Hi, we want to start a small robot vacuum for people in flats and student rooms who have hard floors and won't pay for or set up a clever one. It should sweep, suck and wipe in one pass. One button starts it, and there's no app. It has to get itself away from walls and chair legs without help. Plan on 200,000 a year.

It has to go under furniture with a 75 mm gap, and the body should be no more than 250 mm across, soft bits apart. Keep it under 600 g so a child can carry it. I want an hour's run on a charge, at 0.15 m/s or better. It should pick up dust and crumbs up to 3 mm, and fetch dirt from 20 mm outside the body at the front corners, because that's where the fluff sits. It should hold 80 ml before it needs emptying, and emptying must not need tools. The wiping part must come off for washing.

Charging is overnight from the 5 V USB lead we already buy, which ends in a 3.5 x 1.35 mm barrel plug. The owner must be able to change the battery with a small cross-head screwdriver. People will lean on the thing when they get up off the floor, so allow for 100 N from a hand on the outer shell, and 50 N on the button or on whatever covers the dirt. Send me a layout with your reasons, and tell me plainly what it won't do.

# The design

**What the brief asks of the machine**

The hard limits are 75 mm of height and 600 g. Everything that moves air, dirt and wheels must stack inside that height. An hour's run on a light battery means few motors. At 200,000 a year every plastic piece can have its own mould, so shape costs little and part count matters more.

Load cases:
- A hand on the shell: 100 N. Near the side it falls outside the wheels, so the body tips onto a brush hub and then the chassis edge.
- 50 N on the lid or the key.
- A wheel, brush or turret that is caught while the motor pushes.

**Getting off a wall without sensors**

| Choice | Taken | Rejected, and why |
|---|---|---|
| Steering | One driven turret under the nose that swings when it stalls | Two driven wheels with bumper switches: a second drive motor, a moving bumper and a controller |
| Blower motor | Flat 300-size, 12.3 mm long | 130-size, 25 mm long: the stack grows from 65 to 77.7 mm, over the 75 mm gap |
| Bin | Deep in front, shallow over the blower | Wholly ahead of the blower: even in a 250 mm body the filter is only about 60 x 92 mm, against 99 x 92 |
| Brush drive | Round belts | Gears: the right brush is 66 mm from the output shaft, so several idlers and a slipping clutch |
| Mop | Floating plate | Fixed plate: on uneven floor it lifts the wheels |

The output shaft runs down through the turret's journal. A 15-tooth bevel gear on its foot drives an 18-tooth pinion on the axle. While the wheels roll, friction holds the turret straight. When they stall, the pinion walks round the gear and the turret swings until the robot is free.

The turret stands 76 mm ahead of the middle and the two free wheels 50 mm behind it. With the mass centred, the nose carries 5.1 N x 50/126 = 2.0 N. I estimate that the turret swings at about 0.8 N of pull, still to be tested. That pull tries to pitch the turret. Two arcs on its roof, at 14 mm radius, need 0.8 x 25.5/14 = 1.5 N of nose weight to balance the pull alone, taken to the middle of the journal, and they have at most 2.0 N. The push on the bevel teeth tips the turret the same way, so the journal has to take part of the moment.

**One motor for wheels and brushes**

A 130-size motor gives 0.8 mN m at 7,500 rpm. It lies on its side, where it takes 15.1 mm of height instead of 36.7 with its shaft. A crown gear turns the drive upright:

- Ratio: 32/10 x 42/12 x 42/12 = 39.2.
- Output: 7,500/39.2 = 191 rpm, and 0.8 x 39.2 x 0.7 = 22 mN m.
- Brushes: I allow 5 mN m each. Through 10 and 19 mm pulleys that takes 2 x 5 x 10/19 = 5.3 mN m from the shaft, at 100 rpm.
- Wheels: 0.8 N at a 10 mm radius takes 0.8 x 10 x 15/18 = 6.7 mN m.

The sum is 12 of 22 mN m, so the motor has torque left to swing the turret. Speed is 191 x 15/18 = 159 rpm on 20 mm wheels, or 0.167 m/s.

The weakest teeth are the bevel gear's. If the turret itself is jammed, the stall torque of 60 mN m gives 60/3.8 = 16 N on a tooth. Over 2.1 x 0.51 x 0.32 mm² that is about 46 MPa, which is high for acetal, with its yield near 65 MPa. The board therefore switches off a stalled drive until the key is pressed anew; how many stalls the teeth survive is to be tested. The belts slip if a brush is caught.

Two equal gears on the gearbox lid turn in opposite senses, so both brushes sweep inward to the nozzle.

**Stacking the air path in 65 mm**

From the floor up, behind the middle: the blower motor starts at 8.9 mm, the scroll ends at 33.9, a foam ring seals to the bin, the bin's shelf is at 37.3, the filter at 50.4 and the bin's rim at 57.9. The lid's crown is at 65.

Air enters a nozzle that is part of the bin. Its mouth is 2 mm off the floor at the rear edge and 5.5 at the front, so crumbs pass under the front lip. A soft scraper trails behind. The chimney is 5 x 48 mm at the mouth and narrows by draft to 4.1 mm. Dirt drops into the deep front, and air rises through the cloth and goes down a tube to the blower.

The blower motor gives 0.6 mN m at 8,000 rpm, or 0.5 W. If a quarter becomes air power, that moves 1.5 L/s against 80 Pa, at 6 to 8 m/s in the chimney. This needs a test.

**A mop that takes no load off the wheels**

The cloth hangs by hook tape on a plate with two barbed legs. The plate drops 1.2 mm and rises 2.4 mm. Only its own weight presses it down, so it wipes lightly.

**Materials and processes**

| Pieces | Material | Process, and what it asks |
|---|---|---|
| Chassis, top shell, lid, key, battery door, bin and cover, gearbox and blower shells, filter frame, mop plate, scraper clamp | ABS | Injection moulding; mostly 1.4 to 1.6 mm walls with 0.6 to 1° of draft; barbs formed by steps or through windows |
| Motor pinion, compound, idler and bevel gears | Acetal | Injection moulding |
| Crown, output and pulley gears, axle pinion | PA6 | Injection moulding; every mesh pairs PA6 with acetal |
| Turret and cap, wheel hubs, brush pulleys | Acetal | Injection moulding; they all have running faces |
| Impeller / brush hubs | PA6 / PP | Injection moulding; hubs then drilled for tufts |
| Tyres / scraper | TPE | Moulded / extruded and cut |
| Output shaft, axle, brush spindles, hinge pins | Steel C10C | Formed from wire, knurled under pressed parts |
| Filter cloth, mop / inlet seal | Polyester fleece, microfibre / foam | Die-cut |
| Board | FR4 | Etched and soldered |

Bought: both motors, an 18650 cell of 1,200 mAh with protection, switch, jack, plugs, belts, tufts, hook tape, dowel pins and 29 screws.

**Wires and battery**

The board sits under the key, so the latching switch needs no lead. Leads run to the two motors, the jack and the cell, and none crosses a moving joint. The charging and cell plugs differ from each other and from the motors' plugs, so neither supply fits a wrong socket. The cell lies in a bay at the right, behind a door with one screw, and unplugs inside the bay.

**Building and opening it**

Scraper and rear wheels go into the chassis first, then the closed gearbox from above and the turret from below. Board, brush spindles, belts, blower, jack and leads follow. The key is set on its switch, and the top shell comes down over everything, with six screws from below. Cell, bin, lid, brushes and mop go on last. The owner lifts the lid at a finger notch, takes out the bin and opens its latched cover.

**Against the brief**

| Target | Verdict |
|---|---|
| Gets away from walls and chair legs | To be tested: it depends on friction at the turret and grip at the tyres |
| One button, no app | Met: one latching switch under the key |
| Sweep, suck and wipe in one pass | Met by layout: brushes, nozzle and mop follow one another, but the mop wipes only 112 mm of the 225 mm width |
| 75 mm gap | Met: 65 mm |
| 250 mm across | Met: 225 mm |
| Under 600 g | Met by estimate: 520 g |
| One hour | Met on rated figures: 1.2 Ah / 0.68 A = 1.8 h |
| 0.15 m/s | To be tested: 0.167 m/s at 3.7 V, but slower as the cell empties |
| 3 mm crumbs | They fit the 4.1 mm chimney; lifting them is to be tested. Open in the middle 19 mm: the turret cap, 2 mm off the floor, can push them ahead, so it must be raised or shaped to shed them sideways |
| 20 mm beyond the front corners | Met: about 25 mm |
| 80 ml | Met by volume: about 90 ml below the chimney's top, 60 of it in the deep front; how evenly it fills is to be tested |
| Emptying without tools, washable mop | Met: lid, bin and latch open by hand, and the mop peels off its hook tape |
| Battery change | Met: one cross-head screw and a plug |
| 5 V lead, overnight | Met: the jack fits, and 1.2 Ah / 0.4 A = 3 h, plus the slower end of the charge |
| 100 N on shell, 50 N on lid and key | To be tested. Lid ribs pass the load to the bin; a post beside the switch supports the board. The switch itself stops the key, so its maker must confirm 50 N or the key needs its own stop; the stress in shell and posts is still to be worked out |

What it won't do: it doesn't notice a drop, so it must be kept from stairs. Because it could fall on someone below, it needs floor sensors before release that stop the drive motor at an edge, whichever way the robot is moving. This need is missed: the model has no such sensors. Still to be worked out are how many it takes and where they see the floor past the brushes' tufts, how far the robot rolls on once the motor is off, and their circuit and leads to the board. It covers the floor by chance. The turret cap and nozzle stand 2 mm off the floor, so sills and rugs stop it. The swing force depends on friction, and 0.8 N of pull needs a grip of 0.4 at the tyres, which dust may take away.

design.py (build123d, millimetres) builds the pieces and their assembly, and ends with product, the parts list, where each made piece names the folder of its shop programs. Its other words: bodies: what moves as one, the first standing still; joins: how the copies of a body hold; joints: a tree, each at 0 in the pose drawn; flexible: thin and springy; stops: copies that meet at the end of a range; couples: gears, screws, belts and cables; rolls: how it runs on the floor; cables: drawn only; order: each copy with the way it comes from, and how far; show: about six seconds of the product at work; along: threaded on before the wire is fixed; limbs: a latch, tab or flap that bends as part of its piece; carries: the load of its use; yearly: how many are made in a year; spec: the ratings, loads, sizes and flows of such a product; drives: what moves each axis. Part 1 of 3:

FILE: design.py
"""Small round sweeping robot. +x is forward. One motor drives a bump-and-go turret and two side brushes, a second the blower."""

from functools import cache
from math import acos, asin, atan, atan2, copysign, cos, degrees, hypot, pi, radians, sin, sqrt, tan

from build123d import *


# Mouldings and fits
WALL, THIN_WALL, RIB = 1.6, 1.4, 1.1
DRAFT, RIB_DRAFT, LEAD_IN = 1.0, 0.6, 0.3
SHAFT_D, RUNNING_BORE, GEAR_BORE = 2.0, 2.2, 2.1  # pins, and the ends of the stepped shafts
STOUT_D, STOUT_BORE, SHAFT_COLLAR = 3.0, 3.12, (4.2, 0.8)  # the stepped shafts' middles, which run greased in moulded bores
PRESS_BORE, STOUT_PRESS_BORE = 1.97, 2.97  # on knurls, whose ridges carry the torque
PIN_SEAT, PIN_BORE = 1.97, 2.05  # a gear's pin in the case's base, and in the lid that traps it
SMALL_PILOT, SMALL_CLEAR, SMALL_BOSS = 1.6, 2.3, 4.6  # for 2 mm tapping screws
LARGE_PILOT, LARGE_CLEAR, LARGE_BOSS = 2.1, 2.9, 5.8  # for 2.6 mm tapping screws
SIDES = (1, -1)

# Top shell
BODY_R, DECK_R = 112.5, 108.5
SKIRT_Z, SHOULDER_Z, DECK_Z, CROWN = 8.0, 45.5, 60.0, 3.8
DOME_R = (DECK_R**2 + CROWN**2) / (2 * CROWN)
DOME_Z = DECK_Z + CROWN - DOME_R
STRIP_RISE, STRIP_SIDE, BEVEL_W = 1.2, 76.0, 5.5
GROOVE_X, GROOVE_R, GROOVE_W, GROOVE_DEPTH = -14.0, 103.0, 6.5, 3.0
GAP_X, GAP_FOOT_Z = -5.0, 13.0
NOSE_X, NOSE_D, NOSE_Z = 101.5, 12.0, 61.6
NOTCH_X, NOTCH_W, NOTCH_Z = -98.0, 36.0, 52.5
POSTS = [(x, side * y) for x, y in ((90, 44), (-22, 100.5), (-80, 58)) for side in SIDES]
POST_Z, POST_D, POST_SEAT_Z, BOSS_Z = 47.0, 9.6, 43.4, 45.0

# Lid and key
LID_X, LID_SIDE, LID_TAPER, LID_R, LID_GAP, SEAT_Z = 35.0, 73.5, 6.5, 107.6, 0.45, 57.5
HOOKS_ALONG, HOOK_W, HOOK_TAPER, HOOK_SLOT, HOOK_SWING = (-50, 5), 9.0, 5.0, 18.0, 2.0
HOOK_BARB, HOOK_RAMP, CATCH_Z = 0.8, 55.0, 46.0
LID_RIBS, LID_RIB_T, LID_RIB_PITCH = 3, 1.3, 38.0
KEY_X, KEY_L, KEY_W, KEY_CORNER, KEY_PROUD = 55.0, 20.0, 27.0, 5.0, 0.3
KEY_FLANGE_Z, KEY_FLANGE_T, KEY_TRAVEL, KEY_LATCHED = 59.5, 1.2, 2.0, 1.2

BELLY_Z, CHASSIS_R, RIM_Z = 7.0, 110.6, 16.0
FLOOR_Z = BELLY_Z + WALL
CELL_Y, CELL_D, CELL_L, BAY_L, BAY_W = -82.5, 18.4, 68.0, 72.0, 20.0  # protected 18650 cell
CELL_Z, CELL_X = FLOOR_Z + 0.6 + CELL_D / 2, 0.6 - BAY_L / 2
CELL_TOP = CELL_Z + CELL_D / 2
BAY_Z, HOOD_X0, HOOD_X1, HOOD_W, HOOD_Z = CELL_TOP + 0.2, 6.0, 33.0, 14.0, 35.0
COUPLING_X, COUPLING_TAIL, COUPLING_WINGS, CLIP_W, CLIP_BARB = 23.0, 5.0, 6.0, 4.4, 0.7
COUPLING_TOP = HOOD_Z + WALL + COUPLING_WINGS + COUPLING_TAIL
WIRE_Z, FORKS = 11.0, {"charge": ((-28, 75), 170), "blower": ((-25, -52), 160)}  # place, heading
DOOR_X0, DOOR_X1, DOOR_W, DOOR_SCREW_X = -38.0, 43.0, 24.0, -41.0
DOOR_EAR_W, DOOR_RIB_H, TONGUE_W, TONGUE_L = 13.0, 5.0, 16.0, 2.5
VENTS, VENT_X, VENT_L, VENT_W, VENT_PITCH = 10, -94.0, 14.0, 4.0, 7.0
JACK_ANGLE, JACK_R, JACK_EARS, JACK_EAR_R, JACK_EAR_Z = 116.0, 110.4, 14.0, 103.5, 13.5
JACK_Z, JACK_L = FLOOR_Z + 4, 11.0
SCRAPER_X, SCRAPER_L, SCRAPER_T = 8.6, 62.0, 1.2
CLAMP_SCREWS, CLAMP_Z = [(1, y) for y in (-26, 0, 26)], 11.9

# Mop and its floating plate
MOP_X, MOP_L, MOP_W, MOP_T, MOP_CORNER = -27.0, 60.0, 112.0, 2.0, 6.0
PAD_Y, PAD_L, PAD_W, PAD_T, PAD_BITE = 43.0, 40.0, 20.0, 2.0, 0.8  # the hooks sink this far into the cloth
LEG_Y, LEG_W, LEG_T, LEG_BARB, GUIDE_Z = 17.6, 12.0, 1.2, 0.9, 13.0
MOP_DROP, MOP_RISE = 1.2, BELLY_Z - (MOP_T - PAD_BITE + PAD_T + THIN_WALL)

# Wheels and turret
REAR_X, REAR_Y, REAR_D, REAR_W, REAR_PIN = -50.0, 63.0, 24.0, 8.0, 20.0
REAR_WHEELS = [(REAR_X, side * REAR_Y) for side in SIDES]
THRUST_BOSS, PIN_HALF = 0.6, REAR_PIN / 2 + 0.45
HOUSING_W, CLIP_Z, CLIP_ROOT_Y, CLIP_THROAT = REAR_W + 2 * THRUST_BOSS + 0.7, REAR_D / 2 - 1, 18.0, 1.6
TURRET_X, WELL_D, WELL_Z = 76.0, 42.0, 22.5
JOURNAL_D, JOURNAL_PLAY, JOURNAL_Z, JOURNAL_BOSS, THRUST_R = 7.0, 0.14, 21.0, 10.6, 14.0
DRIVE_D, DRIVE_W, DRIVE_Y, TYRE_T, TYRE_RIDGE = 20.0, 6.0, 13.5, 2.5, 0.6
AXLE_Z, AXLE_L, AXLE_SHOULDER = DRIVE_D / 2, 2 * (DRIVE_Y + THRUST_BOSS) + DRIVE_W, DRIVE_Y - DRIVE_W / 2 - THRUST_BOSS
TURRET_R, TURRET_HALF, TURRET_H, TURRET_SCREW_X = 16.5, 9.7, 10.7, 11.3
TURRET_SCREWS = [(side * TURRET_SCREW_X, 0) for side in SIDES]

# Gears
MODULE, BEVEL_MODULE, PRESSURE, ADDENDUM, BACKLASH = 0.5, 0.6, 20.0, 1.0, 0.1
MOTOR_TEETH, CROWN_TEETH, PINION_TEETH, WHEEL_TEETH, TWIN_TEETH = 10, 32, 12, 42, 27
BEVEL_TEETH, AXLE_TEETH, MOTOR_SHIFT, PINION_SHIFT = 15, 18, 0.2, 0.3
CENTRES = MODULE * (PINION_TEETH + WHEEL_TEETH) / 2

# Gearbox, about its output shaft and its split
GEARBOX_FOOT_Z, MOTOR_FLATS, MOTOR_D, MOTOR_L, TAG_Y = 30.0, 15.1, 20.1, 25.0, 7.0  # 130-size motor
MOTOR_NOSE, MOTOR_TAIL, MOTOR_SHAFT = (6.15, 1.7), (10.0, 2.3), 9.4  # diameter and length; the shaft's end
CASE_DEPTH = MOTOR_FLATS / 2 + WALL
GEARBOX_Z, CASE_CEILING, CASE_ROOM = GEARBOX_FOOT_Z + CASE_DEPTH, 4.0, 11.8
IDLER_ANGLE = 60.0
IDLER = (CENTRES * cos(radians(IDLER_ANGLE)), CENTRES * sin(radians(IDLER_ANGLE)))
CROWN_PIN = (IDLER[0], IDLER[1] + CENTRES)
MOTOR_FACE = (CROWN_PIN[0] - 14, CROWN_PIN[1])
GEAR_LOW, GEAR_HIGH, END_PLAY = -5.5, 1.6, 0.2
COMPOUND_FACES, OUTPUT_FACES, GEAR_HUB = (-1.6, 1.4), (-5.1, -2.1), 4.7
CROWN_ROOT_Z, CROWN_TIP_Z, CROWN_RING = -3.25, -2.15, (8.2, 9.2)
GEAR_PINS, GEAR_PIN_Z, GEAR_PIN_L = [CROWN_PIN, IDLER], 1 - CASE_DEPTH, 12.0
CASE_SCREWS = [((8, -13.6), 120), ((22.5, 18.4), 180), ((-26, 39.2), 270)]  # place, way to the wall
FOOT_SCREWS = [((-7, -15.5), 66), ((18.5, -1.5), 150), ((-13, 40), 270)]
CASE_PEGS = [((0.5, -15.5), 92), ((19.5, 33.5), 213)]
FOOT_T, CORING, IDLER_POST = 2.4, (-4.4, 34.0), 4.2
SHAFT_FOOT_Z, BEVEL_TOP = 13.8, TURRET_H - THIN_WALL - 0.3
TWIN_FOOT_Z = GEARBOX_Z + CASE_CEILING + WALL + END_PLAY

# Brushes and belts
BRUSH_X, BRUSH_Y, BRUSH_R, TUFTS, BRUSH_POSE = 64.0, 65.0, 47.0, 4, -5.0
TUFT_D, TUFT_ROOT_R, TUFT_Z, TUFT_DROOP, TUFT_BEND, TUFT_FAN = 2.5, 7.0, 6.4, 12.0, 6.4, 7.0
HUB_D, HUB_Z, HUB_H, RECESS_D, RECESS_Z = 22.0, 3.0, 6.4, 30.0, 15.0
TUFT_DEPTH = HUB_D / 2 - TUFT_ROOT_R
SPINDLE_HEX, SPINDLE_HEAD, COLLAR_D, COLLAR_L = 5.0, 2.6, 3.8, 2.0
FINGER_W, FINGER_T, FINGER_BARB, FINGER_RAMP, FINGER_SLIT = 2.8, 1.35, 0.45, 60.0, 0.7
BELT_Z, BELT_D, SMALL_PULLEY, LARGE_PULLEY, PULLEY_W, PULLEY_HUB_L = 50.2, 1.5, 10.0, 19.0, 4.4, 6.0
PULLEY_TOP, TOWER_Z, SPINDLE_Z = BELT_Z + PULLEY_W / 2, BELT_Z - PULLEY_W / 2 - END_PLAY, RECESS_Z - END_PLAY
SPINDLE_L, HEAD_Z = PULLEY_TOP - SPINDLE_Z, SPINDLE_Z - COLLAR_L
BRUSHES = [(BRUSH_X, side * BRUSH_Y) for side in SIDES]
BELT_STARTS = [(TURRET_X + IDLER[0], IDLER[1]), (TURRET_X, 0)]
BELT_RUNS = [Vector(*brush) - Vector(*start) for brush, start in zip(BRUSHES, BELT_STARTS)]

# Blower, about its axis and its motor's face
BLOWER_X, BLOWER_Z, FAN_MOTOR_D, FAN_MOTOR_L, FAN_SCREW_R = -50.0, 21.2, 24.4, 12.3, 8.0  # 300-size motor
FAN_SHAFT, FAN_THREAD = 8.0, 2.0  # a screw may go 1.5 into the can
IMPELLER_D, BLADES, SCROLL_H, INLET_D = 48.0, 9, 11.3, 22.0
SCROLL_R, SCROLL_STEP, DUCT_W, DUCT_L, DUCT_FLARE, BLOWER_TURN = 29.0, 2.5, 20.0, 40.0, 15.0, 34.0
DUCT_Y = SCROLL_R + 2 * SCROLL_STEP - DUCT_W / 2
BLOWER_EARS = [(37.0, 30), (39.4, 105), (31.5, 200), (33.5, 275)]  # radius, angle
FAN_SCREWS, FAN_TAG_ANGLE = [(side * FAN_SCREW_R, 0) for side in SIDES], -124.0
SEAL_D, SEAL_BORE, SEAL_T, SEAL_SEAT = 33.0, INLET_D + 2.6, 4.0, 0.7

# Dust bin and its well
BIN_X0, BIN_X1, BIN_HALF, BIN_CORNER, BIN_STEP_X = -76.0, 27.0, 48.0, 11.0, -13.0
BIN_Z, BIN_SHELF_Z, BIN_LEDGE_Z, BIN_RIM_Z = 15.5, 37.3, 49.0, 57.9
FILTER_Z, CLOTH_T, CLOTH_SQUEEZE, FRAME_T, FILTER_CELLS = BIN_LEDGE_Z + THIN_WALL, 1.0, 0.25, 2.0, (5, 4)
FILTER_TOP = FILTER_Z - CLOTH_SQUEEZE + CLOTH_T + FRAME_T
FILTER_INSET, FILTER_BORE = THIN_WALL + 0.35, INLET_D + 2.4
COVER_Z, COVER_RIBS_Y, COVER_RIB_H = BIN_RIM_Z + THIN_WALL, (16, 26, 36), 3.5
LATCH_X, LATCH_W, LATCH_T, LATCH_BARB, LATCH_TAB_Z = BIN_X1 + 0.7, 16.0, 1.2, 0.8, 38.0
KEEPER_X, KEEPER_Z, KEEPER_H = LATCH_X + LATCH_T + 0.3, 45.0, 3.5
NOZZLE_X, NOZZLE_L, NOZZLE_W, CHIMNEY_Z = 17.0, 48.0, 5.0, 43.0
NOZZLE_Z, NOZZLE_LIP_Z, FUNNEL = 2.0, 5.5, 1.9  # the mouth's rear and front edges; the lead-in for it in the chassis
HINGE_X, HINGE_Z, HINGE_Y, HINGE_PIN, KNUCKLE_R, COVER_SWING = BIN_X0 - 4, BIN_RIM_Z, 22.0, 16.0, 2.4, 281.4
LEAF_W = HINGE_PIN / 2 - 0.2
WELL_X0, WELL_X1, WELL_HALF, SCOOP_X, SCOOP_D = BIN_X0 - 9.5, BIN_X1 + 4.8, BIN_HALF + 0.8, -25.0, 32.0
SCOOP_Y, FRONT_GUIDE_Y, SIDE_GUIDE_X, GUIDE_PLAY = WELL_HALF + 2, 25.0, 6.0, 0.35

# Board, about the switch
BOARD_Z, BOARD_T, BOARD_X0, BOARD_X1, BOARD_Y0, BOARD_Y1 = 40.0, 1.6, -20.0, 6.0, -46.0, 8.0
BOARD_CORNER, BOARD_HOLE, BOARD_PIN_HOLE = 2.0, 2.2, 2.0
BOARD_SCREWS, BOARD_PINS, BOARD_REST, LAMPS = [(-16, 4), (2, -42)], [(2.5, 5.4), (-16.5, -42.5)], (3, -8), (0, -22)
PH2, PH3, XH2 = (5.9, 4.5, 6.0, 8.0, 2.0), (7.9, 4.5, 6.0, 8.0, 4.0), (7.4, 5.75, 7.0, 9.8, 2.5)  # JST: length, width, height, height with the plug, spacing of the wires
SERIES = {"charge": PH3, "drive": PH2, "blower": PH2, "cell": XH2}  # neither supply's plug fits another socket
SOCKETS = {name: (-16, -7 - 9 * k) for k, name in enumerate(SERIES)}
SWITCH_W, SWITCH_H, PLUNGER_SHOULDER, PLUNGER_H, PLUNGER_TIP = 7.0, 7.0, 9.6, 12.5, (2.0, 3.0)
WIRE_D, TAG_PITCH = 1.2, 2.0


def polar(r, angle, about=(0, 0)):
    return about[0] + r * cos(radians(angle)), about[1] + r * sin(radians(angle))


def lean(height, draft=DRAFT):
    """How far a drafted wall moves in over that height."""
    return height * tan(radians(draft))


class Peg(BasePartObject):
    """A round post or hole, d across at z0, that narrows by its draft toward z1."""

    def __init__(self, d, z0, z1, draft=0.0, mode=Mode.ADD):
        plane, height = Plane((0, 0, z0), x_dir=(1, 0, 0), z_dir=(0, 0, z1 - z0)), abs(z1 - z0)
        peg = Solid.make_cone(d / 2, d / 2 - lean(height, draft), height, plane) if draft else Solid.make_cylinder(d / 2, height, plane)
        super().__init__(peg, mode=mode)


class Pad(BasePartObject):
    """A plan extruded from z0 to z1, up or down, narrowing by its draft."""

    def __init__(self, plan, z0, z1, draft=0.0, mode=Mode.ADD):
        face, rise = plan.face(), Vector(0, 0, abs(z1 - z0))
        pad = Solid.extrude_taper(face, rise, draft) if draft else Solid.extrude(face, rise)
        super().__init__((pad if z1 > z0 else pad.mirror(Plane.XY)).translate((0, 0, z0)), mode=mode)


class Turned(BasePartObject):
    """A section of (radius, z) corners revolved about z."""

    def __init__(self, *corners, mode=Mode.ADD):
        super().__init__(Solid.revolve(Face(Wire.make_polygon([(r, 0, z) for r, z in corners])), 360, Axis.Z), mode=mode)


class Bore(Turned):
    """A hole from its mouth at z0, which has a lead-in, to z1."""

    def __init__(self, d, z0, z1, draft=0.0, lead=LEAD_IN):
        r, throat = d / 2, z0 + copysign(lead, z1 - z0)
        super().__init__((0, z0), (r + lead, z0), (r - lean(lead, draft), throat), (r - lean(abs(z1 - z0), draft), z1), (0, z1), mode=Mode.SUBTRACT)


class Spigot(Turned):
    """A round post, d across at z0, with a lead-in at its tip z1."""

    def __init__(self, d, z0, z1, draft=0.0, lead=LEAD_IN, mode=Mode.ADD):
        r = d / 2 - lean(abs(z1 - z0) - lead, draft)
        super().__init__((0, z0), (d / 2, z0), (r, z1 - copysign(lead, z1 - z0)), (r - lead, z1), (0, z1), mode=mode)


class Rib(BasePartObject):
    """An upright wall whose side is a polygon of (x, z) corners, this thick at its foot and narrowing upward."""

    def __init__(self, thickness, *corners, mode=Mode.ADD):
        foot, top = (pick(z for _, z in corners) for pick in (min, max))
        side = Solid.extrude(Face(Wire.make_polygon([(x, -thickness, z) for x, z in corners])), (0, 2 * thickness, 0))
        taper = Solid.extrude_taper(Face.make_rect(4 * BODY_R, thickness, Plane.XY.offset(foot)), (0, 0, top - foot + 1), RIB_DRAFT)
        super().__init__((side & taper).solid(), mode=mode)


def oblong(length, width, corner=0.0, at=(0, 0)):
    """A rectangle, its length along x; a corner of half its smaller side makes it a slot."""
    with BuildSketch() as plan:
        with Locations(at):
            if corner >= min(length, width) / 2:
                SlotOverall(max(length, width), min(length, width), rotation=90 * (width > length))
            elif corner:
                RectangleRounded(length, width, corner)
            else:
                Rectangle(length, width)
    return plan.sketch


def span(x0, x1, half, corner=0.0, grow=0.0):
    """A rectangle from x0 to x1 on the centreline, grown all round."""
    return oblong(x1 - x0 + 2 * grow, 2 * (half + grow), corner and corner + grow, ((x0 + x1) / 2, 0))


def patch(x0, x1, y0, y1):
    return oblong(abs(x1 - x0), abs(y1 - y0), at=((x0 + x1) / 2, (y0 + y1) / 2))


def hexagon(flats):
    with BuildSketch() as plan:
        RegularPolygon(flats / 2, 6, major_radius=False)
    return plan.sketch


# ---------------------------------------------------------------- skin


def dome_z(r, rise=0.0):
    return DOME_Z + sqrt((DOME_R + rise) ** 2 - r**2)


def domed(corners, edge_r, rise, blend=0.0):
    """A body of revolution whose wall runs through the corners up to the edge of the dome."""
    sweep_angle = degrees(asin(edge_r / (DOME_R + rise)))
    with BuildPart() as body:
        with BuildSketch(Plane.XZ) as section:
            with BuildLine():
                Polyline((0, dome_z(0, rise)), (0, corners[0][1]), *corners, (edge_r, dome_z(edge_r, rise)))
                CenterArc((0, DOME_Z), DOME_R + rise, 90 - sweep_angle, sweep_angle)
            make_face()
            if blend:
                fillet(section.vertices().sort_by(Axis.Y)[-2], blend)
        revolve(axis=Axis.Z)
    return body.part


@cache
def skin(inset=0.0):
    """Skirt, shoulder and deck, or what lies that far inside them."""
    foot = BODY_R - inset
    knee = foot - lean(SHOULDER_Z - SKIRT_Z, RIB_DRAFT)
    return domed([(foot, SKIRT_Z - inset), (knee, SHOULDER_Z)], DECK_R - 0.8 * inset, -inset, 0 if inset else 0.6)


@cache
def crown(inset=0.0):
    """The higher dome that the lid and the middle strip share."""
    return domed([(LID_R - inset, SEAT_Z - inset)], LID_R - inset - 0.2, STRIP_RISE - inset, 0 if inset else 0.5)


def lid_plan(grow=0.0, front=LID_X):
    """The lid widens toward the nose; the crown cuts its rear edge."""
    def side(x):
        return x, (LID_SIDE + grow) / cos(radians(LID_TAPER)) + x * tan(radians(LID_TAPER))

    (x0, y0), (x1, y1) = side(-BODY_R - 5), side(front + grow)
    with BuildSketch() as plan:
        Polygon((x0, -y0), (x1, -y1), (x1, y1), (x0, y0), align=None)
        fillet(plan.vertices().group_by(Axis.X)[-1], max(1.5 + grow, 0.5))
    return plan.sketch


def hook_places(back=0.0):
    """At the lid's sides, y pointing out of the edge."""
    return [Rot(0, 0, side * LID_TAPER) * Pos(along - back, side * LID_SIDE) * Rot(0, 0, 90 - 90 * side) for side in SIDES for along in HOOKS_ALONG]


def middle_strip():
    """The raised strip round lid and key, with a bevel down each side."""
    top, foot = dome_z(STRIP_SIDE, STRIP_RISE), dome_z(STRIP_SIDE + BEVEL_W)
    over = (top - foot) / 2
    with BuildPart() as strip:
        add(crown())
        with Locations((GROOVE_X, 0)):
            Peg(2 * GROOVE_R, SEAT_Z - 1, DECK_Z + 10, mode=Mode.INTERSECT)
        for side in SIDES:
            outward = Vector(*polar(1, side * (90 + LID_TAPER)))
            pivot = Axis((0, 0, DOME_Z), outward)
            corners = [(STRIP_SIDE - BEVEL_W / 2, top + over), (STRIP_SIDE + 1.5 * BEVEL_W, foot - over), (BODY_R + 5, SEAT_Z), (BODY_R + 5, DECK_Z + 10), (STRIP_SIDE - BEVEL_W / 2, DECK_Z + 10)]
            wing = Face(Wire.make_polygon([outward * d + Vector(0, 0, z) for d, z in corners]))
            revolve(wing.rotate(pivot, -5), pivot, 10, mode=Mode.SUBTRACT)
    return strip.part


def groove(grow=0.0):
    """The groove that sets off the bumper band: round the nose and down both sides."""
    half = GROOVE_W / 2 + grow
    with BuildSketch() as plan:
        with Locations((GROOVE_X, 0)):
            Circle(GROOVE_R + half)
        with Locations((GAP_X, 0)):
            Rectangle(2 * half, 2 * BODY_R + 10)
        with Locations((GROOVE_X, 0)):
            Circle(GROOVE_R - half, mode=Mode.SUBTRACT)
        with Locations((GAP_X - half, 0)):
            Rectangle(2 * BODY_R, 3 * BODY_R, align=(Align.MAX, Align.CENTER), mode=Mode.SUBTRACT)
    with BuildPart() as channel:
        Pad(plan.sketch, DECK_Z + 6, 0, RIB_DRAFT)
        add(skin(GROOVE_DEPTH + grow), mode=Mode.SUBTRACT)
    return channel.part


def tub(x0, x1, half, corner, step_x, top, shelf, bottom, grow=0.0):
    """The stepped shape of the bin and of its well: shallow over the blower, deep in front."""
    with BuildPart() as body:
        Pad(span(x0, x1, half, corner, grow), top, shelf - grow, DRAFT)
        Pad(span(step_x, x1, half, corner, grow - lean(top - shelf + grow)), shelf - grow, bottom - grow, DRAFT)
    return body.part


def hollows(grow=0.0):
    """What is sunk into the deck: lid seat, finger notch, bin well and the two scoops beside it."""
    with BuildPart() as notch:
        Pad(span(-BODY_R - 10, NOTCH_X, NOTCH_W / 2, 4, grow), SEAT_Z + 0.5, NOTCH_Z - grow, 12)
        fillet(notch.edges().group_by(Axis.Z)[0], 2 + grow)
    with BuildPart() as sunk:
        Pad(lid_plan(LID_GAP + grow + lean(10, RIB_DRAFT)), SEAT_Z + 10, SEAT_Z - grow, RIB_DRAFT)
        add(notch.part)
        add(tub(WELL_X0, WELL_X1, WELL_HALF, BIN_CORNER, BIN_STEP_X - 1.2, SEAT_Z + 0.5, BIN_SHELF_Z, BIN_Z + 2 * grow, grow))
        with Locations([(SCOOP_X, side * SCOOP_Y) for side in SIDES]):
            Peg(SCOOP_D + 2 * grow, SEAT_Z + 0.5, BIN_LEDGE_Z - 4 - grow, 10)
    return sunk.part


def skirt_notches():
    """The groove's floor stops short of the skirt's edge on both sides. The arch for the charging plug, on the left"""
    with BuildPart() as feet:
        with Locations([(GAP_X, side * BODY_R) for side in SIDES]):
            Pad(oblong(GROOVE_W - 1.5, 12), SKIRT_Z, GAP_FOOT_Z, DRAFT)
    with BuildPart() as notch:
        with BuildSketch(Plane.YZ.offset(BODY_R - 2 * WALL)) as arch:
            with Locations((0, SKIRT_Z)):
                Trapezoid(9.4, 9.5, 87, align=(Align.CENTER, Align.MIN))
            fillet(arch.vertices().group_by(Axis.Y)[-1], 3.5)
        extrude(amount=3 * WALL)
    return [*feet.solids(), notch.solid().rotate(Axis.Z, JACK_ANGLE)]


def bin_guide(face, wall):
    """A rib on the well's wall that leads the bin's face to its place before the nozzle meets the chassis"""
    foot, knee, edge = BIN_Z + WALL, BIN_LEDGE_Z - 8, face + GUIDE_PLAY
    with BuildPart() as guide:
        Rib(1.8, (edge - lean(BIN_LEDGE_Z - foot), foot), (wall + 0.3, foot), (wall + 0.3, knee + 2 * (wall - face)), (edge - lean(BIN_LEDGE_Z - knee), knee))
    return guide.part


def make_top_shell():
    lamps = (KEY_X + LAMPS[0], LAMPS[1])
    with BuildPart() as panel:
        add(crown(WALL))
        Pad(lid_plan(0, BODY_R), SEAT_Z, DECK_Z + 8, mode=Mode.INTERSECT)
        with Locations((GROOVE_X, 0)):
            Peg(2 * GROOVE_R, SEAT_Z - 1, DECK_Z + 10, mode=Mode.INTERSECT)
    with BuildPart() as room:
        add([skin(WALL), panel.part])
        with Locations((NOSE_X, 0)):
            Peg(NOSE_D - 2 * WALL, DECK_Z - 2 * WALL, NOSE_Z - WALL, 5)
        add(groove(WALL), mode=Mode.SUBTRACT)
        add(hollows(WALL), mode=Mode.SUBTRACT)
        with Locations((KEY_X, 0)):  # collar round the key
            Pad(oblong(KEY_L + 3.4, KEY_W + 3.4, KEY_CORNER + 1.7), DECK_Z + 5, KEY_FLANGE_Z, DRAFT, mode=Mode.SUBTRACT)
        with Locations(POSTS):  # screw bosses
            Spigot(LARGE_BOSS, DECK_Z + 3, BOSS_Z, RIB_DRAFT, mode=Mode.SUBTRACT)
        with Locations(lamps):  # tube that leads the lamps' light up to the deck
            Peg(9.4, DECK_Z + 5, BOARD_Z + 5, RIB_DRAFT, mode=Mode.SUBTRACT)
        with Locations([Pos(x, y) * Rot(0, 0, degrees(atan2(y, x))) for x, y in POSTS]):
            Pad(span(2, 17, 0.6), DECK_Z + 2, POST_Z + 3, RIB_DRAFT, mode=Mode.SUBTRACT)
        with Locations(hook_places(HOOK_SWING)):  # catches for the lid's hooks
            Pad(oblong(HOOK_SLOT - 1.2, 2.2, at=(0, 0.9)), SEAT_Z - 1, CATCH_Z, RIB_DRAFT, mode=Mode.SUBTRACT)
    with BuildPart() as shell:
        add([skin(), middle_strip()])
        with Locations((NOSE_X, 0)):
            Peg(NOSE_D, DECK_Z - 0.5, NOSE_Z, 5)
        fillet(shell.faces().filter_by(Plane.XY).sort_by(Axis.Z)[-1].edges(), 0.4)
        add(groove(), mode=Mode.SUBTRACT)
        add(hollows(), mode=Mode.SUBTRACT)
        add(room.part, mode=Mode.SUBTRACT)
        add(skirt_notches(), mode=Mode.SUBTRACT)
        with Locations((KEY_X, 0)):
            Pad(oblong(KEY_L + 0.6, KEY_W + 0.6, KEY_CORNER + 0.3), KEY_FLANGE_Z, DECK_Z + 6, DRAFT, mode=Mode.SUBTRACT)
            Pad(oblong(KEY_L + 1.4, KEY_W + 1.4, KEY_CORNER + 0.7), KEY_FLANGE_Z, KEY_FLANGE_Z + 1, 30, mode=Mode.SUBTRACT)  # lead-in
        with Locations(lamps):  # they glow through the deck where it is thinned
            Peg(6.6, BOARD_Z + 5, dome_z(hypot(*lamps), STRIP_RISE) - RIB, RIB_DRAFT, mode=Mode.SUBTRACT)
        with Locations([(0, side * FRONT_GUIDE_Y) for side in SIDES]):
            add(bin_guide(BIN_X1 - THIN_WALL, WELL_X1))
        with Locations([Pos(SIDE_GUIDE_X, 0) * Rot(0, 0, side * 90) for side in SIDES]):
            add(bin_guide(BIN_HALF - THIN_WALL, WELL_HALF))
        with Locations((BLOWER_X, 0)):  # blower port
            Peg(SEAL_D + 3, BIN_SHELF_Z - WALL, BIN_SHELF_Z, mode=Mode.SUBTRACT)
        with Locations(hook_places(HOOK_SWING)):  # slots in which the hooks swing back as the lid tilts
            Pad(oblong(HOOK_SLOT, 3.2, at=(0, -1.2)), CATCH_Z, SEAT_Z, RIB_DRAFT, mode=Mode.SUBTRACT)
        for x, y in POSTS:
            with Locations((x, y)):
                Bore(LARGE_PILOT, BOSS_Z, (SEAT_Z if x < 0 and abs(y) < LID_SIDE else DECK_Z) - WALL, RIB_DRAFT)
    return shell.part


def lid_hook():
    """A tapered, springy leg under the lid's rim. Both ramps of its barb slope, so 10 to 15 N in the finger notch pop the lid off"""
    catch, slope, end = 0.4, 1 / tan(radians(HOOK_RAMP)), CATCH_Z - 3.4
    tip, crest = catch + HOOK_BARB, CATCH_Z - HOOK_BARB * slope
    with BuildPart() as hook:
        with BuildSketch(Plane.YZ):
            Polygon((-THIN_WALL, SEAT_Z), (-1.1, end), (0, end), (tip, crest - 0.4), (tip, crest), (0.12, crest + (tip - 0.12) * slope), (0, SEAT_Z), align=None)
        extrude(amount=HOOK_W, both=True)
        Pad(oblong(HOOK_W, HOOK_W), SEAT_Z, end - 1, HOOK_TAPER, mode=Mode.INTERSECT)
    return hook.part


def make_lid():
    with BuildPart() as room:
        add(crown(WALL))
        Pad(lid_plan(-THIN_WALL), SEAT_Z, DECK_Z + 8, DRAFT, mode=Mode.INTERSECT)
        with Locations((SCOOP_X, 0)):  # ribs that hold the bin down on its seal
            with GridLocations(LID_RIB_PITCH, 0, LID_RIBS, 1):
                Pad(oblong(LID_RIB_T, 2 * BIN_HALF + 20), DECK_Z + 4, COVER_Z, RIB_DRAFT, mode=Mode.SUBTRACT)
    with BuildPart() as lid:
        add(crown())
        Pad(lid_plan(), SEAT_Z, DECK_Z + 8, DRAFT, mode=Mode.INTERSECT)
        add(room.part, mode=Mode.SUBTRACT)
        with Locations(hook_places()):
            add(lid_hook())
    return lid.part


def make_key():
    """About the switch's axis, z = 0 on the flange's top; its face follows the crown."""
    height, foot = dome_z(KEY_X, STRIP_RISE) + KEY_PROUD - KEY_FLANGE_Z, BOARD_Z + BOARD_T + PLUNGER_SHOULDER - KEY_FLANGE_Z
    face = Plane((0, 0, height), z_dir=(KEY_X, 0, DOME_R))
    with BuildPart() as room:
        Pad(oblong(KEY_L - 2 * THIN_WALL, KEY_W - 2 * THIN_WALL, KEY_CORNER - THIN_WALL), -KEY_FLANGE_T, height + 1, DRAFT)
        split(bisect_by=face.offset(-WALL), keep=Keep.BOTTOM)
    with BuildPart() as key:
        Pad(oblong(KEY_L, KEY_W, KEY_CORNER), 0, height + 1, DRAFT)
        split(bisect_by=face, keep=Keep.BOTTOM)
        fillet(key.faces().sort_by(Axis.Z)[-1].edges(), 0.5)
        Pad(oblong(KEY_L + 2.6, KEY_W + 2.6, KEY_CORNER + 1.3), -KEY_FLANGE_T, 0)
        add(room.part, mode=Mode.SUBTRACT)
        Peg(5.8, height - 1, foot, RIB_DRAFT)  # stem
        Pad(oblong(*(size - 0.02 for size in PLUNGER_TIP)), foot, foot + 3, mode=Mode.SUBTRACT)
        Pad(oblong(*(size - 0.02 for size in PLUNGER_TIP)), foot + 3, height - WALL, RIB_DRAFT, mode=Mode.SUBTRACT)
    return key.part


# ---------------------------------------------------------------- chassis


def vault(length, width, top, radius, across, grow=0.0):
    """A bay that stands on the belly, its roof rounded about the given axis."""
    with BuildPart() as bay:
        Pad(oblong(length + 2 * grow, width + 2 * grow), BELLY_Z, top + grow, DRAFT)
        fillet(bay.edges().group_by(Axis.Z)[-1].filter_by(across), radius + grow)
    return bay.part


def door_plan(grow=0.0):
    with BuildSketch() as plan:
        add(span(DOOR_X0, DOOR_X1, DOOR_W / 2, 2, grow))
        add(span(DOOR_SCREW_X - 4, 0, DOOR_EAR_W / 2, 4, grow))
    return plan.sketch


def blower_ears():
    return [polar(r, angle + BLOWER_TURN, (BLOWER_X, 0)) for r, angle in BLOWER_EARS]


def gearbox_feet():
    return [(TURRET_X + x, y) for (x, y), _ in FOOT_SCREWS]


def on_board(places):
    return [(KEY_X + x, y) for x, y in places]


def jack_ears():
    return [Rot(0, 0, JACK_ANGLE) * Pos(JACK_EAR_R, side * JACK_EARS / 2) for side in SIDES]


def pin_slot():
    """A rear wheel's pin goes up into this slot, and bears on its round roof."""
    half, middle = SHAFT_D / 2 + 0.05, REAR_D / 2 - 0.05
    wall = [(half + LEAD_IN, BELLY_Z), (half, FLOOR_Z), (half, middle)]
    with BuildPart() as slot:
        with BuildSketch(Plane.XZ):
            Polygon(*wall, *[(-x, z) for x, z in reversed(wall)], align=None)
            with Locations((0, middle)):
                Circle(half)
        extrude(amount=PIN_HALF, both=True)
    return slot.part


def clip_window(side):
    """The opening through the floor in which a wheel pin's clip stands free."""
    with BuildSketch() as plan:
        add(patch(-3.4, 0.9, side * (HOUSING_W / 2 + WALL - 0.3), side * (PIN_HALF - 0.1)))
        add(patch(-3.4, -0.1, side * PIN_HALF / 1.2, side * CLIP_ROOT_Y))
    with BuildPart() as window:
        Pad(plan.sketch, BELLY_Z, CLIP_Z, RIB_DRAFT)
    return window.part


def pin_clip(side):
    """A springy blade beside a wheel's pin, held only at its far end; its barb snaps in under the pin's tip."""
    free_end, barb = HOUSING_W / 2 + WALL + 1, SHAFT_D / 2 + 0.05 - CLIP_THROAT
    with BuildPart() as clip:
        with BuildSketch(Plane.XZ.offset(-side * (free_end + 1.2))):
            Polygon((-1.3, FLOOR_Z - 0.4), (barb, CLIP_Z - 0.6), (barb, CLIP_Z), (-1.3, CLIP_Z), align=None)
        extrude(amount=1.1, both=True)
        Pad(patch(-1.2 - RIB, -1.2, side * free_end, side * (CLIP_ROOT_Y + 0.4)), CLIP_Z, BELLY_Z, RIB_DRAFT)
    return clip.part


def fence(top):
    """A rib beside a post that rises past its top, with a lead-in, to locate the ear that is screwed there."""
    ear = 3.15
    with BuildPart() as rib:
        Rib(1.5, (2, FLOOR_Z), (ear + 1.9, FLOOR_Z), (ear + 1.4, top + 2.4), (ear + 0.6, top + 2.4), (ear, top + 1.4), (ear, top), (2, top))
    return rib.part


def coupling_clip():
    """One of two arms on the hood that hold the cell's socket down against the push of its plug."""
    face, roof, catch = XH2[1] / 2 + 0.1, HOOD_Z + WALL, COUPLING_TOP + 0.1
    with BuildPart() as clip:
        Rib(CLIP_W, (face + 0.1, roof), (face + 1.35, roof), (face + 1.05, catch + 2.2), (face + 0.2, catch + 2.2), (face - 0.1 - CLIP_BARB, catch + 0.5), (face - 0.1 - CLIP_BARB, catch), (face, catch))
    return clip.part


def leg_slot(side, grow=0.0):
    """A leg of the mop's plate slides in this slot, which is wide enough to let its barb through."""
    outer, width = LEG_Y + 0.15, LEG_T + LEG_BARB + 0.3
    return oblong(LEG_W + 0.4 + 2 * grow, width + 2 * grow, at=(MOP_X, side * (outer - width / 2)))


def cell_stops():
    """Two ribs that hang from the bay's roof at the cell's front end."""
    with BuildPart() as stops:
        with Locations([(CELL_X + CELL_L + 1.0, side * (BAY_W / 2 - 0.7)) for side in SIDES]):
            Pad(oblong(1.4, 3.4), BAY_Z, FLOOR_Z + DOOR_RIB_H + 0.6, RIB_DRAFT)
        add(vault(BAY_L, BAY_W, BAY_Z, 9, Axis.X, WALL / 2), mode=Mode.INTERSECT)
    return stops.part


def make_chassis():
    """The black tray that carries everything."""
    bay, housing = (BAY_L, BAY_W, BAY_Z, 9, Axis.X), (REAR_D + 3, HOUSING_W, REAR_D + 1.5, 12, Axis.Y)
    gaps = [(GAP_X, side * CHASSIS_R) for side in SIDES]
    with BuildPart() as chassis:
        # tray
        Turned((0, BELLY_Z), (CHASSIS_R, BELLY_Z), (CHASSIS_R, FLOOR_Z), (CHASSIS_R - lean(RIM_Z - FLOOR_Z), RIM_Z - 1.5), (CHASSIS_R - 0.8, RIM_Z),
               (CHASSIS_R - 1.4, RIM_Z), (CHASSIS_R - 1.4 - lean(RIM_Z - FLOOR_Z), FLOOR_Z), (0, FLOOR_Z))
        fillet(chassis.edges().group_by(Axis.Z)[0], WALL - 0.1)
        with Locations([(GAP_X, side * (CHASSIS_R - 3)) for side in SIDES]):
            Pad(oblong(GROOVE_W + 6, 3.2), FLOOR_Z, RIM_Z, DRAFT)
        # wells, bays and towers
        with Locations((TURRET_X, 0)):
            Peg(WELL_D + 2 * WALL, FLOOR_Z, WELL_Z + WALL, DRAFT)
            Spigot(JOURNAL_BOSS, WELL_Z + WALL, GEARBOX_FOOT_Z, DRAFT)
        with Locations(BRUSHES):
            Peg(RECESS_D + 2 * WALL, FLOOR_Z, RECESS_Z + WALL, DRAFT)
            Peg(9.5, RECESS_Z + WALL, TOWER_Z, RIB_DRAFT)
        with Locations((0, CELL_Y)):
            add(vault(*bay, WALL))
            Pad(span(HOOD_X0, HOOD_X1, HOOD_W / 2, 1, WALL), CELL_Z, HOOD_Z + WALL, DRAFT)  # hood in which a finger reaches the cell's plug
            Pad(door_plan(0.2 + WALL), FLOOR_Z, FLOOR_Z + WALL)
        with Locations(REAR_WHEELS):
            add(vault(*housing, WALL))
            Pad(span(-0.3, 2.5, PIN_HALF + THIN_WALL), FLOOR_Z, REAR_D / 2 + 2.4, DRAFT)
            for side in SIDES:  # roots of the pin's clips
                Pad(patch(-3.2, -0.3, side * (CLIP_ROOT_Y - 0.2), side * (CLIP_ROOT_Y + 2)), FLOOR_Z, CLIP_Z, DRAFT)
        with Locations((NOZZLE_X, 0)):
            Pad(oblong(NOZZLE_W + 5.4 + 2 * FUNNEL, NOZZLE_L + 5.4 + 2 * FUNNEL, 8), FLOOR_Z, BIN_Z, DRAFT)
        for side in SIDES:
            Pad(leg_slot(side, THIN_WALL), FLOOR_Z, GUIDE_Z, DRAFT)
        # posts and bosses
        with Locations(POSTS):
            Peg(POST_D, FLOOR_Z, POST_Z, RIB_DRAFT)
        with Locations(blower_ears()):
            Peg(LARGE_BOSS, FLOOR_Z, BLOWER_Z, RIB_DRAFT)
        with Locations(lugs((at, BLOWER_TURN + angle + side * 50) for at, (_, angle) in zip(blower_ears(), BLOWER_EARS) for side in SIDES)):
            add(fence(BLOWER_Z))
        with Locations(gearbox_feet()):
            Peg(LARGE_BOSS, FLOOR_Z, GEARBOX_FOOT_Z, RIB_DRAFT)
        with Locations(lugs((gearbox_feet()[-1], way) for way in (0, 180))):
            add(fence(GEARBOX_FOOT_Z))
        with Locations(on_board(BOARD_SCREWS)):
            Peg(SMALL_BOSS + 0.1, FLOOR_Z, BOARD_Z, RIB_DRAFT)
            Pad(oblong(1.4, 11), FLOOR_Z, BOARD_Z - 12, RIB_DRAFT)
        with Locations(on_board([*BOARD_PINS, BOARD_REST])):
            Peg(3.6, FLOOR_Z, BOARD_Z, RIB_DRAFT)
        with Locations(on_board(BOARD_PINS)):
            Spigot(BOARD_PIN_HOLE - 0.2, BOARD_Z, BOARD_Z + BOARD_T + 0.8, lead=0.5)
        with Locations(CLAMP_SCREWS):
            Peg(SMALL_BOSS, FLOOR_Z, CLAMP_Z)
        with Locations(jack_ears()):
            Peg(SMALL_BOSS, FLOOR_Z, JACK_EAR_Z, DRAFT)
        with Locations(Rot(0, 0, JACK_ANGLE) * Pos(JACK_R - JACK_L - 1, 0)):  # locates the jack, and takes the push of its plug
            Pad(oblong(1.8, 7), FLOOR_Z, FLOOR_Z + 2.4, 8)
        with Locations((DOOR_SCREW_X, CELL_Y)):
            Peg(SMALL_BOSS, FLOOR_Z, FLOOR_Z + 6.4, DRAFT)
        with Locations(lugs(FORKS.values())):  # forks that grip the leads short of their soldered ends
            with GridLocations(0, 2 * WIRE_D + 0.2 + 2.6, 1, 2):
                Peg(2.7, FLOOR_Z, WIRE_Z + 3, DRAFT)
        # rooms that open downward
        with Locations((TURRET_X, 0)):
            Peg(WELL_D, BELLY_Z, WELL_Z, DRAFT, mode=Mode.SUBTRACT)
            Peg(JOURNAL_BOSS - 0.6, WELL_Z, JOURNAL_Z, DRAFT)
            Bore(JOURNAL_D + JOURNAL_PLAY, JOURNAL_Z, GEARBOX_FOOT_Z, RIB_DRAFT)
        with Locations(BRUSHES):
            Bore(RECESS_D, BELLY_Z, RECESS_Z, DRAFT, 1)
            Bore(STOUT_D + 0.2, RECESS_Z, RECESS_Z + 3, lead=0.1)
            Bore(6.4, TOWER_Z, RECESS_Z + 3, RIB_DRAFT)
        with Locations((0, CELL_Y)):
            add(vault(*bay), mode=Mode.SUBTRACT)
            Pad(span(HOOD_X0, HOOD_X1, HOOD_W / 2, 1), CELL_Z, HOOD_Z, DRAFT, mode=Mode.SUBTRACT)
            Pad(door_plan(0.2), BELLY_Z, FLOOR_Z, mode=Mode.SUBTRACT)
            Pad(span(BAY_L / 2 + WALL + 0.2, DOOR_X1 + TONGUE_L + 1, TONGUE_W / 2 + 0.4), FLOOR_Z, FLOOR_Z + WALL, mode=Mode.SUBTRACT)
            add(cell_stops())
        with Locations((COUPLING_X, CELL_Y)):  # the cell's socket drops in from above, its mouth in the bay
            Pad(oblong(XH2[1] + 0.4, XH2[0] + 0.5), HOOD_Z + WALL, HOOD_Z, mode=Mode.SUBTRACT)
            with PolarLocations(0, 2):
                add(coupling_clip())
        with Locations(REAR_WHEELS):
            add([vault(*housing), pin_slot(), *map(clip_window, SIDES)], mode=Mode.SUBTRACT)
            add([pin_clip(side) for side in SIDES])
        with Locations(POSTS):
            Peg(POST_D - 3.2, BELLY_Z, POST_SEAT_Z, RIB_DRAFT, mode=Mode.SUBTRACT)
            Peg(LARGE_CLEAR, POST_SEAT_Z, POST_Z, mode=Mode.SUBTRACT)
            Bore(LARGE_BOSS - 0.1, POST_Z, BOSS_Z, lead=0.8)
        with Locations(gearbox_feet()[-1]):
            Peg(LARGE_BOSS - 2.6, BELLY_Z, WELL_Z - 0.4, RIB_DRAFT, mode=Mode.SUBTRACT)
        # slots, vents and notches
        with Locations((NOZZLE_X, 0)):
            Pad(oblong(NOZZLE_W + 3.5, NOZZLE_L + 3.5, 6), BIN_Z, BELLY_Z, RIB_DRAFT, mode=Mode.SUBTRACT)
            Pad(oblong(NOZZLE_W + 3.5 + 2 * FUNNEL, NOZZLE_L + 3.5 + 2 * FUNNEL, 8), BIN_Z, BIN_Z - 4.6, 25, mode=Mode.SUBTRACT)
        for side in SIDES:
            Pad(leg_slot(side, lean(GUIDE_Z - BELLY_Z, RIB_DRAFT)), BELLY_Z, GUIDE_Z, RIB_DRAFT, mode=Mode.SUBTRACT)
            Pad(leg_slot(side, 0.5), BELLY_Z, BELLY_Z + 1, 30, mode=Mode.SUBTRACT)
        with Locations((SCRAPER_X, 0)):
            Pad(oblong(SCRAPER_T + 0.3, SCRAPER_L + 0.6), BELLY_Z, FLOOR_Z, mode=Mode.SUBTRACT)
        with Locations((VENT_X, 0)):  # the blower's air spreads in the body, and leaves slowly here
            with GridLocations(0, VENT_PITCH, 1, VENTS):
                Pad(oblong(VENT_L, VENT_W, 0.8), BELLY_Z, FLOOR_Z, mode=Mode.SUBTRACT)
        with Locations(gaps):
            Pad(oblong(GROOVE_W + 2.8, 6.4), RIM_Z, BELLY_Z, RIB_DRAFT, mode=Mode.SUBTRACT)
        with Locations(Rot(0, 0, JACK_ANGLE) * Pos(CHASSIS_R, 0)):
            Pad(oblong(6, 8.8), RIM_Z, FLOOR_Z, DRAFT, mode=Mode.SUBTRACT)
        # pilot holes
        with Locations(blower_ears()):
            Bore(LARGE_PILOT, BLOWER_Z, FLOOR_Z, RIB_DRAFT)
        with Locations(gearbox_feet()):
            Bore(LARGE_PILOT, GEARBOX_FOOT_Z, WELL_Z + 1.2, RIB_DRAFT)
        with Locations(on_board(BOARD_SCREWS)):
            Bore(SMALL_PILOT, BOARD_Z, BOARD_Z - 8, RIB_DRAFT)
        with Locations(CLAMP_SCREWS):
            Bore(SMALL_PILOT, CLAMP_Z, BELLY_Z)
        with Locations(jack_ears()):
            Bore(SMALL_PILOT, JACK_EAR_Z, FLOOR_Z - 0.4)
        with Locations((DOOR_SCREW_X, CELL_Y)):
            Bore(SMALL_PILOT, FLOOR_Z, FLOOR_Z + 5.2)
    return chassis.part


def make_battery_door():
    """About the middle of the bay, z = 0 on its outside. Two ribs beside the cell make it a channel"""
    rib_y = BAY_W / 2 - 1.1
    with BuildPart() as cradles:
        with GridLocations(52, 0, 2, 1):
            Pad(oblong(1.2, 2 * rib_y), WALL, WALL + 3)
        with Locations((0, 0, CELL_Z - BELLY_Z)):
            Cylinder(CELL_D / 2 + 0.1, BAY_L, rotation=(0, 90, 0), mode=Mode.SUBTRACT)
    with BuildPart() as door:
        Pad(door_plan(), 0, WALL)
        add(cradles.part)
        with GridLocations(0, 2 * rib_y, 1, 2):
            Pad(oblong(BAY_L - 1.2, 1.2), WALL, WALL + DOOR_RIB_H, RIB_DRAFT)
        Pad(span(DOOR_X1 - 2.4, DOOR_X1 + TONGUE_L, TONGUE_W / 2), WALL, WALL + THIN_WALL)  # tongue
        with Locations((DOOR_SCREW_X, 0)):
            Peg(SMALL_CLEAR, 0, WALL, mode=Mode.SUBTRACT)
    return door.part


def scraper_section():
    """(x, z) about the blade's middle and the top of the chassis floor."""
    half = SCRAPER_T / 2
    return [(half, 0.2 - FLOOR_Z), (half, 1.5), (half - 5, 1.5), (half - 5, 0), (-half, 0), (-half, 0.2 - FLOOR_Z)]


def make_scraper():
    """The soft lip behind the nozzle"""
    with BuildPart() as scraper:
        with BuildSketch(Plane.XZ):
            Polygon(*scraper_section(), align=None)
        extrude(amount=SCRAPER_L / 2, both=True)
    return scraper.part


def make_scraper_clamp():
    """z = 0 on its bosses"""
    with BuildPart() as clamp:
        Pad(span(CLAMP_SCREWS[0][0] - 4, SCRAPER_X + 1, SCRAPER_L / 2 + 1, 2), 0, WALL)
        with Locations((SCRAPER_X - 1.6, 0)):
            Pad(oblong(WALL, SCRAPER_L), 0, FLOOR_Z + 1.3 - CLAMP_Z)
        with Locations(CLAMP_SCREWS):
            Peg(SMALL_CLEAR, 0, WALL, mode=Mode.SUBTRACT)
    return clamp.part


def make_mop_plate():
    """Floats under the belly on two barbed legs, so that only its own weight presses the cloth on the floor. z = 0 on the cloth"""
    catch, pocket = GUIDE_Z + MOP_DROP - MOP_T, PAD_T - PAD_BITE
    with BuildPart() as plate:
        Pad(oblong(MOP_L - 1, MOP_W - 1, MOP_CORNER - 0.5), 0, WALL)
        with GridLocations(0, 2 * PAD_Y, 1, 2):
            Pad(oblong(PAD_L + 3.4, PAD_W + 3.4, 1.5), WALL, pocket + THIN_WALL, DRAFT)
            Pad(oblong(PAD_L + 0.6, PAD_W + 0.6), 0, pocket, DRAFT, mode=Mode.SUBTRACT)
        with PolarLocations(0, 2, 90):
            Rib(LEG_W, (LEG_Y - LEG_T - 0.12, WALL), (LEG_Y - 0.12, WALL), (LEG_Y, catch), (LEG_Y + LEG_BARB, catch), (LEG_Y + LEG_BARB, catch + 0.4), (LEG_Y - 0.2, catch + 2.4), (LEG_Y - LEG_T + 0.15, catch + 2.4))
            Pad(span(LEG_Y - 0.12, LEG_Y + 2.8, LEG_W / 2 + 0.2), 0, WALL, mode=Mode.SUBTRACT)  # window under the barb
    return plate.part


def make_mop():
    """Microfibre wiping cloth"""
    with BuildPart() as mop:
        Pad(oblong(MOP_L, MOP_W, MOP_CORNER), 0, MOP_T)
    return mop.part


def make_hook_pad():
    with BuildPart() as pad:
        Pad(oblong(PAD_L, PAD_W), 0, PAD_T)
    return pad.part


# ---------------------------------------------------------------- gears


def involute(angle):
    return tan(angle) - angle

def toothed(teeth, root, flank, z=0.0):
    """A gear's outline, one tooth on +x. flank: (radius, half the tooth's angle) at its foot, middle and tip."""
    def point(r, angle):
        return Vector(r * cos(angle), r * sin(angle), z)

    edges, pitch, (foot_r, foot) = [], 2 * pi / teeth, flank[0]
    for k in range(teeth):
        up, down = ([point(r, k * pitch + way * half) for r, half in flank[::-way]] for way in (-1, 1))
        gap = [down[-1], *([point(root, k * pitch + foot), point(root, (k + 1) * pitch - foot)] if root < foot_r else []), point(foot_r, (k + 1) * pitch - foot)]
        edges += [Edge.make_three_point_arc(*up), Edge.make_line(up[-1], down[0]), Edge.make_three_point_arc(*down)]
        edges += [Edge.make_line(a, b) for a, b in zip(gap, gap[1:])]
    return Face(Wire(edges))


def half_tooth(teeth, shift, r):
    """Half the angle that a spur tooth takes up at radius r."""
    pressure = radians(PRESSURE)
    base = MODULE * teeth / 2 * cos(pressure)
    return (pi / 2 + 2 * shift * tan(pressure) - BACKLASH / 2 / MODULE) / teeth + involute(pressure) - involute(acos(min(base / r, 1)))


def spur(teeth, shift=0.0):
    pitch_r = MODULE * teeth / 2
    root, tip = pitch_r + MODULE * (shift - 1.25), pitch_r + MODULE * (shift + ADDENDUM)
    foot = max(root, pitch_r * cos(radians(PRESSURE)))
    return toothed(teeth, root, [(r, half_tooth(teeth, shift, r)) for r in (foot, 0.55 * foot + 0.45 * tip, tip)])


def bevel_back(mate):
    """How far the back of a bevel gear's teeth lies from the axis of its mate."""
    return BEVEL_MODULE * mate / 2 + 0.8


def bevel_front(mate):
    return 0.7 * BEVEL_MODULE * mate / 2


def bevel_teeth(teeth, mate):
    """Straight bevel teeth about z that point at the origin."""
    cone, reach = atan2(teeth, mate), BEVEL_MODULE * hypot(teeth, mate) / 2
    base = asin(sin(cone) * cos(radians(PRESSURE)))
    root, tip = cone - atan(1.25 * BEVEL_MODULE / reach), cone + atan(ADDENDUM * BEVEL_MODULE / reach)

    def unwound(angle):
        return acos(min(cos(angle) / cos(base), 1)) / sin(base) - acos(min(tan(base) / tan(angle), 1))

    foot = max(root, base)
    flank = [(tan(a), (pi / 2 - BACKLASH / 2 / BEVEL_MODULE) / teeth + unwound(cone) - unwound(a)) for a in (foot, (foot + tip) / 2, tip)]
    front, back = bevel_front(mate), bevel_back(mate)
    with BuildPart() as gear:
        loft([toothed(teeth, z * tan(root), [(z * r, half) for r, half in flank], z) for z in (front, back)], ruled=True)
        Peg(2 * (reach * sin(cone) + BEVEL_MODULE * cos(cone)), 0, back, mode=Mode.INTERSECT)
    return gear.part


def crown_tooth(r):
    """The section at radius r of a face-gear tooth on +x, under the motor's pinion: a rack that fits the pinion where they roll."""
    rolling = r * MOTOR_TEETH / CROWN_TEETH
    slope = tan(acos(MODULE * MOTOR_TEETH / 2 * cos(radians(PRESSURE)) / rolling))
    half = pi * r / CROWN_TEETH - rolling * half_tooth(MOTOR_TEETH, MOTOR_SHIFT, rolling) - BACKLASH / 2
    (low, foot), (high, tip) = ((z, min(half - (z + rolling) * slope, pi * r / CROWN_TEETH - 0.1)) for z in (CROWN_ROOT_Z, CROWN_TIP_Z))
    return Face(Wire.make_polygon([(r, -foot, low), (r, foot, low), (r, tip, high), (r, -tip, high)]))


def make_motor_pinion():
    """Along z from the motor's face; pressed on until the anvil meets the shaft's end"""
    with BuildPart() as pinion:
        Pad(spur(MOTOR_TEETH, MOTOR_SHIFT), MOTOR_SHAFT - 6, MOTOR_SHAFT)
        Bore(PRESS_BORE, MOTOR_SHAFT - 6, MOTOR_SHAFT)
    return pinion.part


def make_crown_gear():
    """Face gear with a pinion on top, z = 0 at the motor's axis"""
    with BuildPart() as tooth:
        loft([crown_tooth(r) for r in CROWN_RING], ruled=True)
    with BuildPart() as gear:
        Peg(2 * CROWN_RING[1] + 0.4, CROWN_ROOT_Z - THIN_WALL, CROWN_ROOT_Z)
        with PolarLocations(0, CROWN_TEETH):
            add(tooth.part)
        Pad(spur(PINION_TEETH, PINION_SHIFT), CROWN_ROOT_Z, GEAR_HIGH)
        Peg(GEAR_HUB, GEAR_LOW, CROWN_ROOT_Z - THIN_WALL)
        Bore(GEAR_BORE, GEAR_LOW, GEAR_HIGH)
    return gear.part


def webbed_wheel(z0, z1, hub_d):
    with BuildPart() as wheel:
        Pad(spur(WHEEL_TEETH, -PINION_SHIFT), z0, z1)
        for face, web in ((z0, z0 + 0.8), (z1, z1 - 0.8)):
            Turned((hub_d / 2, face), (8.2, face), (8, web), (hub_d / 2 + 0.2, web), mode=Mode.SUBTRACT)
    return wheel.part


def make_compound_gear():
    """Wheel over pinion"""
    with BuildPart() as gear:
        add(webbed_wheel(*COMPOUND_FACES, 7.6))
        Pad(spur(PINION_TEETH, PINION_SHIFT), GEAR_LOW, COMPOUND_FACES[0])
        Peg(GEAR_HUB, COMPOUND_FACES[1], GEAR_HIGH)
        Bore(GEAR_BORE, GEAR_LOW, GEAR_HIGH)
    return gear.part


def make_output_gear():
    """Pressed onto the output shaft's middle knurl, down to its collar"""
    with BuildPart() as gear:
        add(webbed_wheel(*OUTPUT_FACES, 6.2))
        Peg(GEAR_HUB, OUTPUT_FACES[1], GEAR_HIGH, RIB_DRAFT)
        Peg(6, OUTPUT_FACES[0], GEAR_LOW)
        Bore(STOUT_PRESS_BORE, GEAR_LOW, GEAR_HIGH)
    return gear.part


def belt_groove(pitch_d):
    """(radius, z) up the rim of a pulley whose belt runs at z = 0."""
    root, rim, half = (pitch_d - BELT_D) / 2, pitch_d / 2 + 0.6, PULLEY_W / 2
    return [(rim, -half), (rim, -1.2), (root, -0.55), (root, 0.55), (rim, 1.2), (rim, half)]


def twin_gear(bore, hub_d, draft=0.0):
    """One of the twin gears on the gearbox lid, z = 0 at its belt."""
    foot = TWIN_FOOT_Z - BELT_Z
    with BuildPart() as gear:
        Pad(spur(TWIN_TEETH), foot, -PULLEY_W / 2)
        Turned((0, -PULLEY_W / 2), *belt_groove(SMALL_PULLEY), (0, PULLEY_W / 2))
        Turned((hub_d / 2, foot), (4.9, foot), (4.6, foot + 1.8), (hub_d / 2 + 0.2, foot + 1.8), mode=Mode.SUBTRACT)
        Bore(bore, foot, PULLEY_W / 2, draft)
    return gear.part


def make_pulley_gear():
    """Pressed onto the output shaft's tip, down to its shoulder"""
    return twin_gear(PRESS_BORE, 5.2)


def make_idler_gear():
    """Runs on the lid's post, under the flange of a screw"""
    return twin_gear(IDLER_POST + 0.14, 6.6, RIB_DRAFT)


def make_bevel_gear():
    """Pressed onto the output shaft's foot, up to its shoulder; origin on the axle. Its hub keeps the turret on"""
    with BuildPart() as gear:
        add(bevel_teeth(BEVEL_TEETH, AXLE_TEETH))
        Peg(5.8, bevel_back(AXLE_TEETH), BEVEL_TOP)
        Bore(PRESS_BORE, BEVEL_TOP, 0)
    return gear.part


def make_axle_pinion():
    """Pressed on up to the axle's collar; its hub takes the teeth's thrust to the turret's wall"""
    end = TURRET_HALF - THIN_WALL - 0.1
    with BuildPart() as pinion:
        add(bevel_teeth(AXLE_TEETH, BEVEL_TEETH))
        Peg(6, bevel_back(BEVEL_TEETH), end)
        Bore(STOUT_PRESS_BORE, bevel_front(BEVEL_TEETH), end)
    return pinion.part


def meshed(teeth, angle, mate, toward):
    """The angle at which a mate that lies in the given direction has a gap for this gear's tooth."""
    return toward + 180 + (180 - teeth * (angle - toward)) / mate


# ---------------------------------------------------------------- shafts


def shaft_section(d, z0, z1):
    r = d / 2
    return [(0, z0), (r - LEAD_IN, z0), (r, z0 + LEAD_IN), (r, z1 - LEAD_IN), (r - LEAD_IN, z1), (0, z1)]


def stepped_section(foot, low, seat, high, tip):
    """A shaft that is stout from low to high, with a collar under the seat of its gear. Its thin ends pass freely through gear and bearings."""
    ends, r, (collar_d, collar_l) = shaft_section(SHAFT_D, foot, tip), STOUT_D / 2, SHAFT_COLLAR
    collar = [(r, seat - collar_l), (collar_d / 2, seat - collar_l), (collar_d / 2, seat), (r, seat)]
    return [*ends[:3], (SHAFT_D / 2, low), (r, low), *collar, (r, high), (SHAFT_D / 2, high), *ends[3:]]


def output_section():
    return stepped_section(*(z - SHAFT_FOOT_Z for z in (SHAFT_FOOT_Z, AXLE_Z + BEVEL_TOP, GEARBOX_Z + GEAR_LOW, TWIN_FOOT_Z, PULLEY_TOP)))


def axle_section():
    return stepped_section(-AXLE_L / 2, -AXLE_SHOULDER, bevel_front(BEVEL_TEETH), AXLE_SHOULDER, AXLE_L / 2)
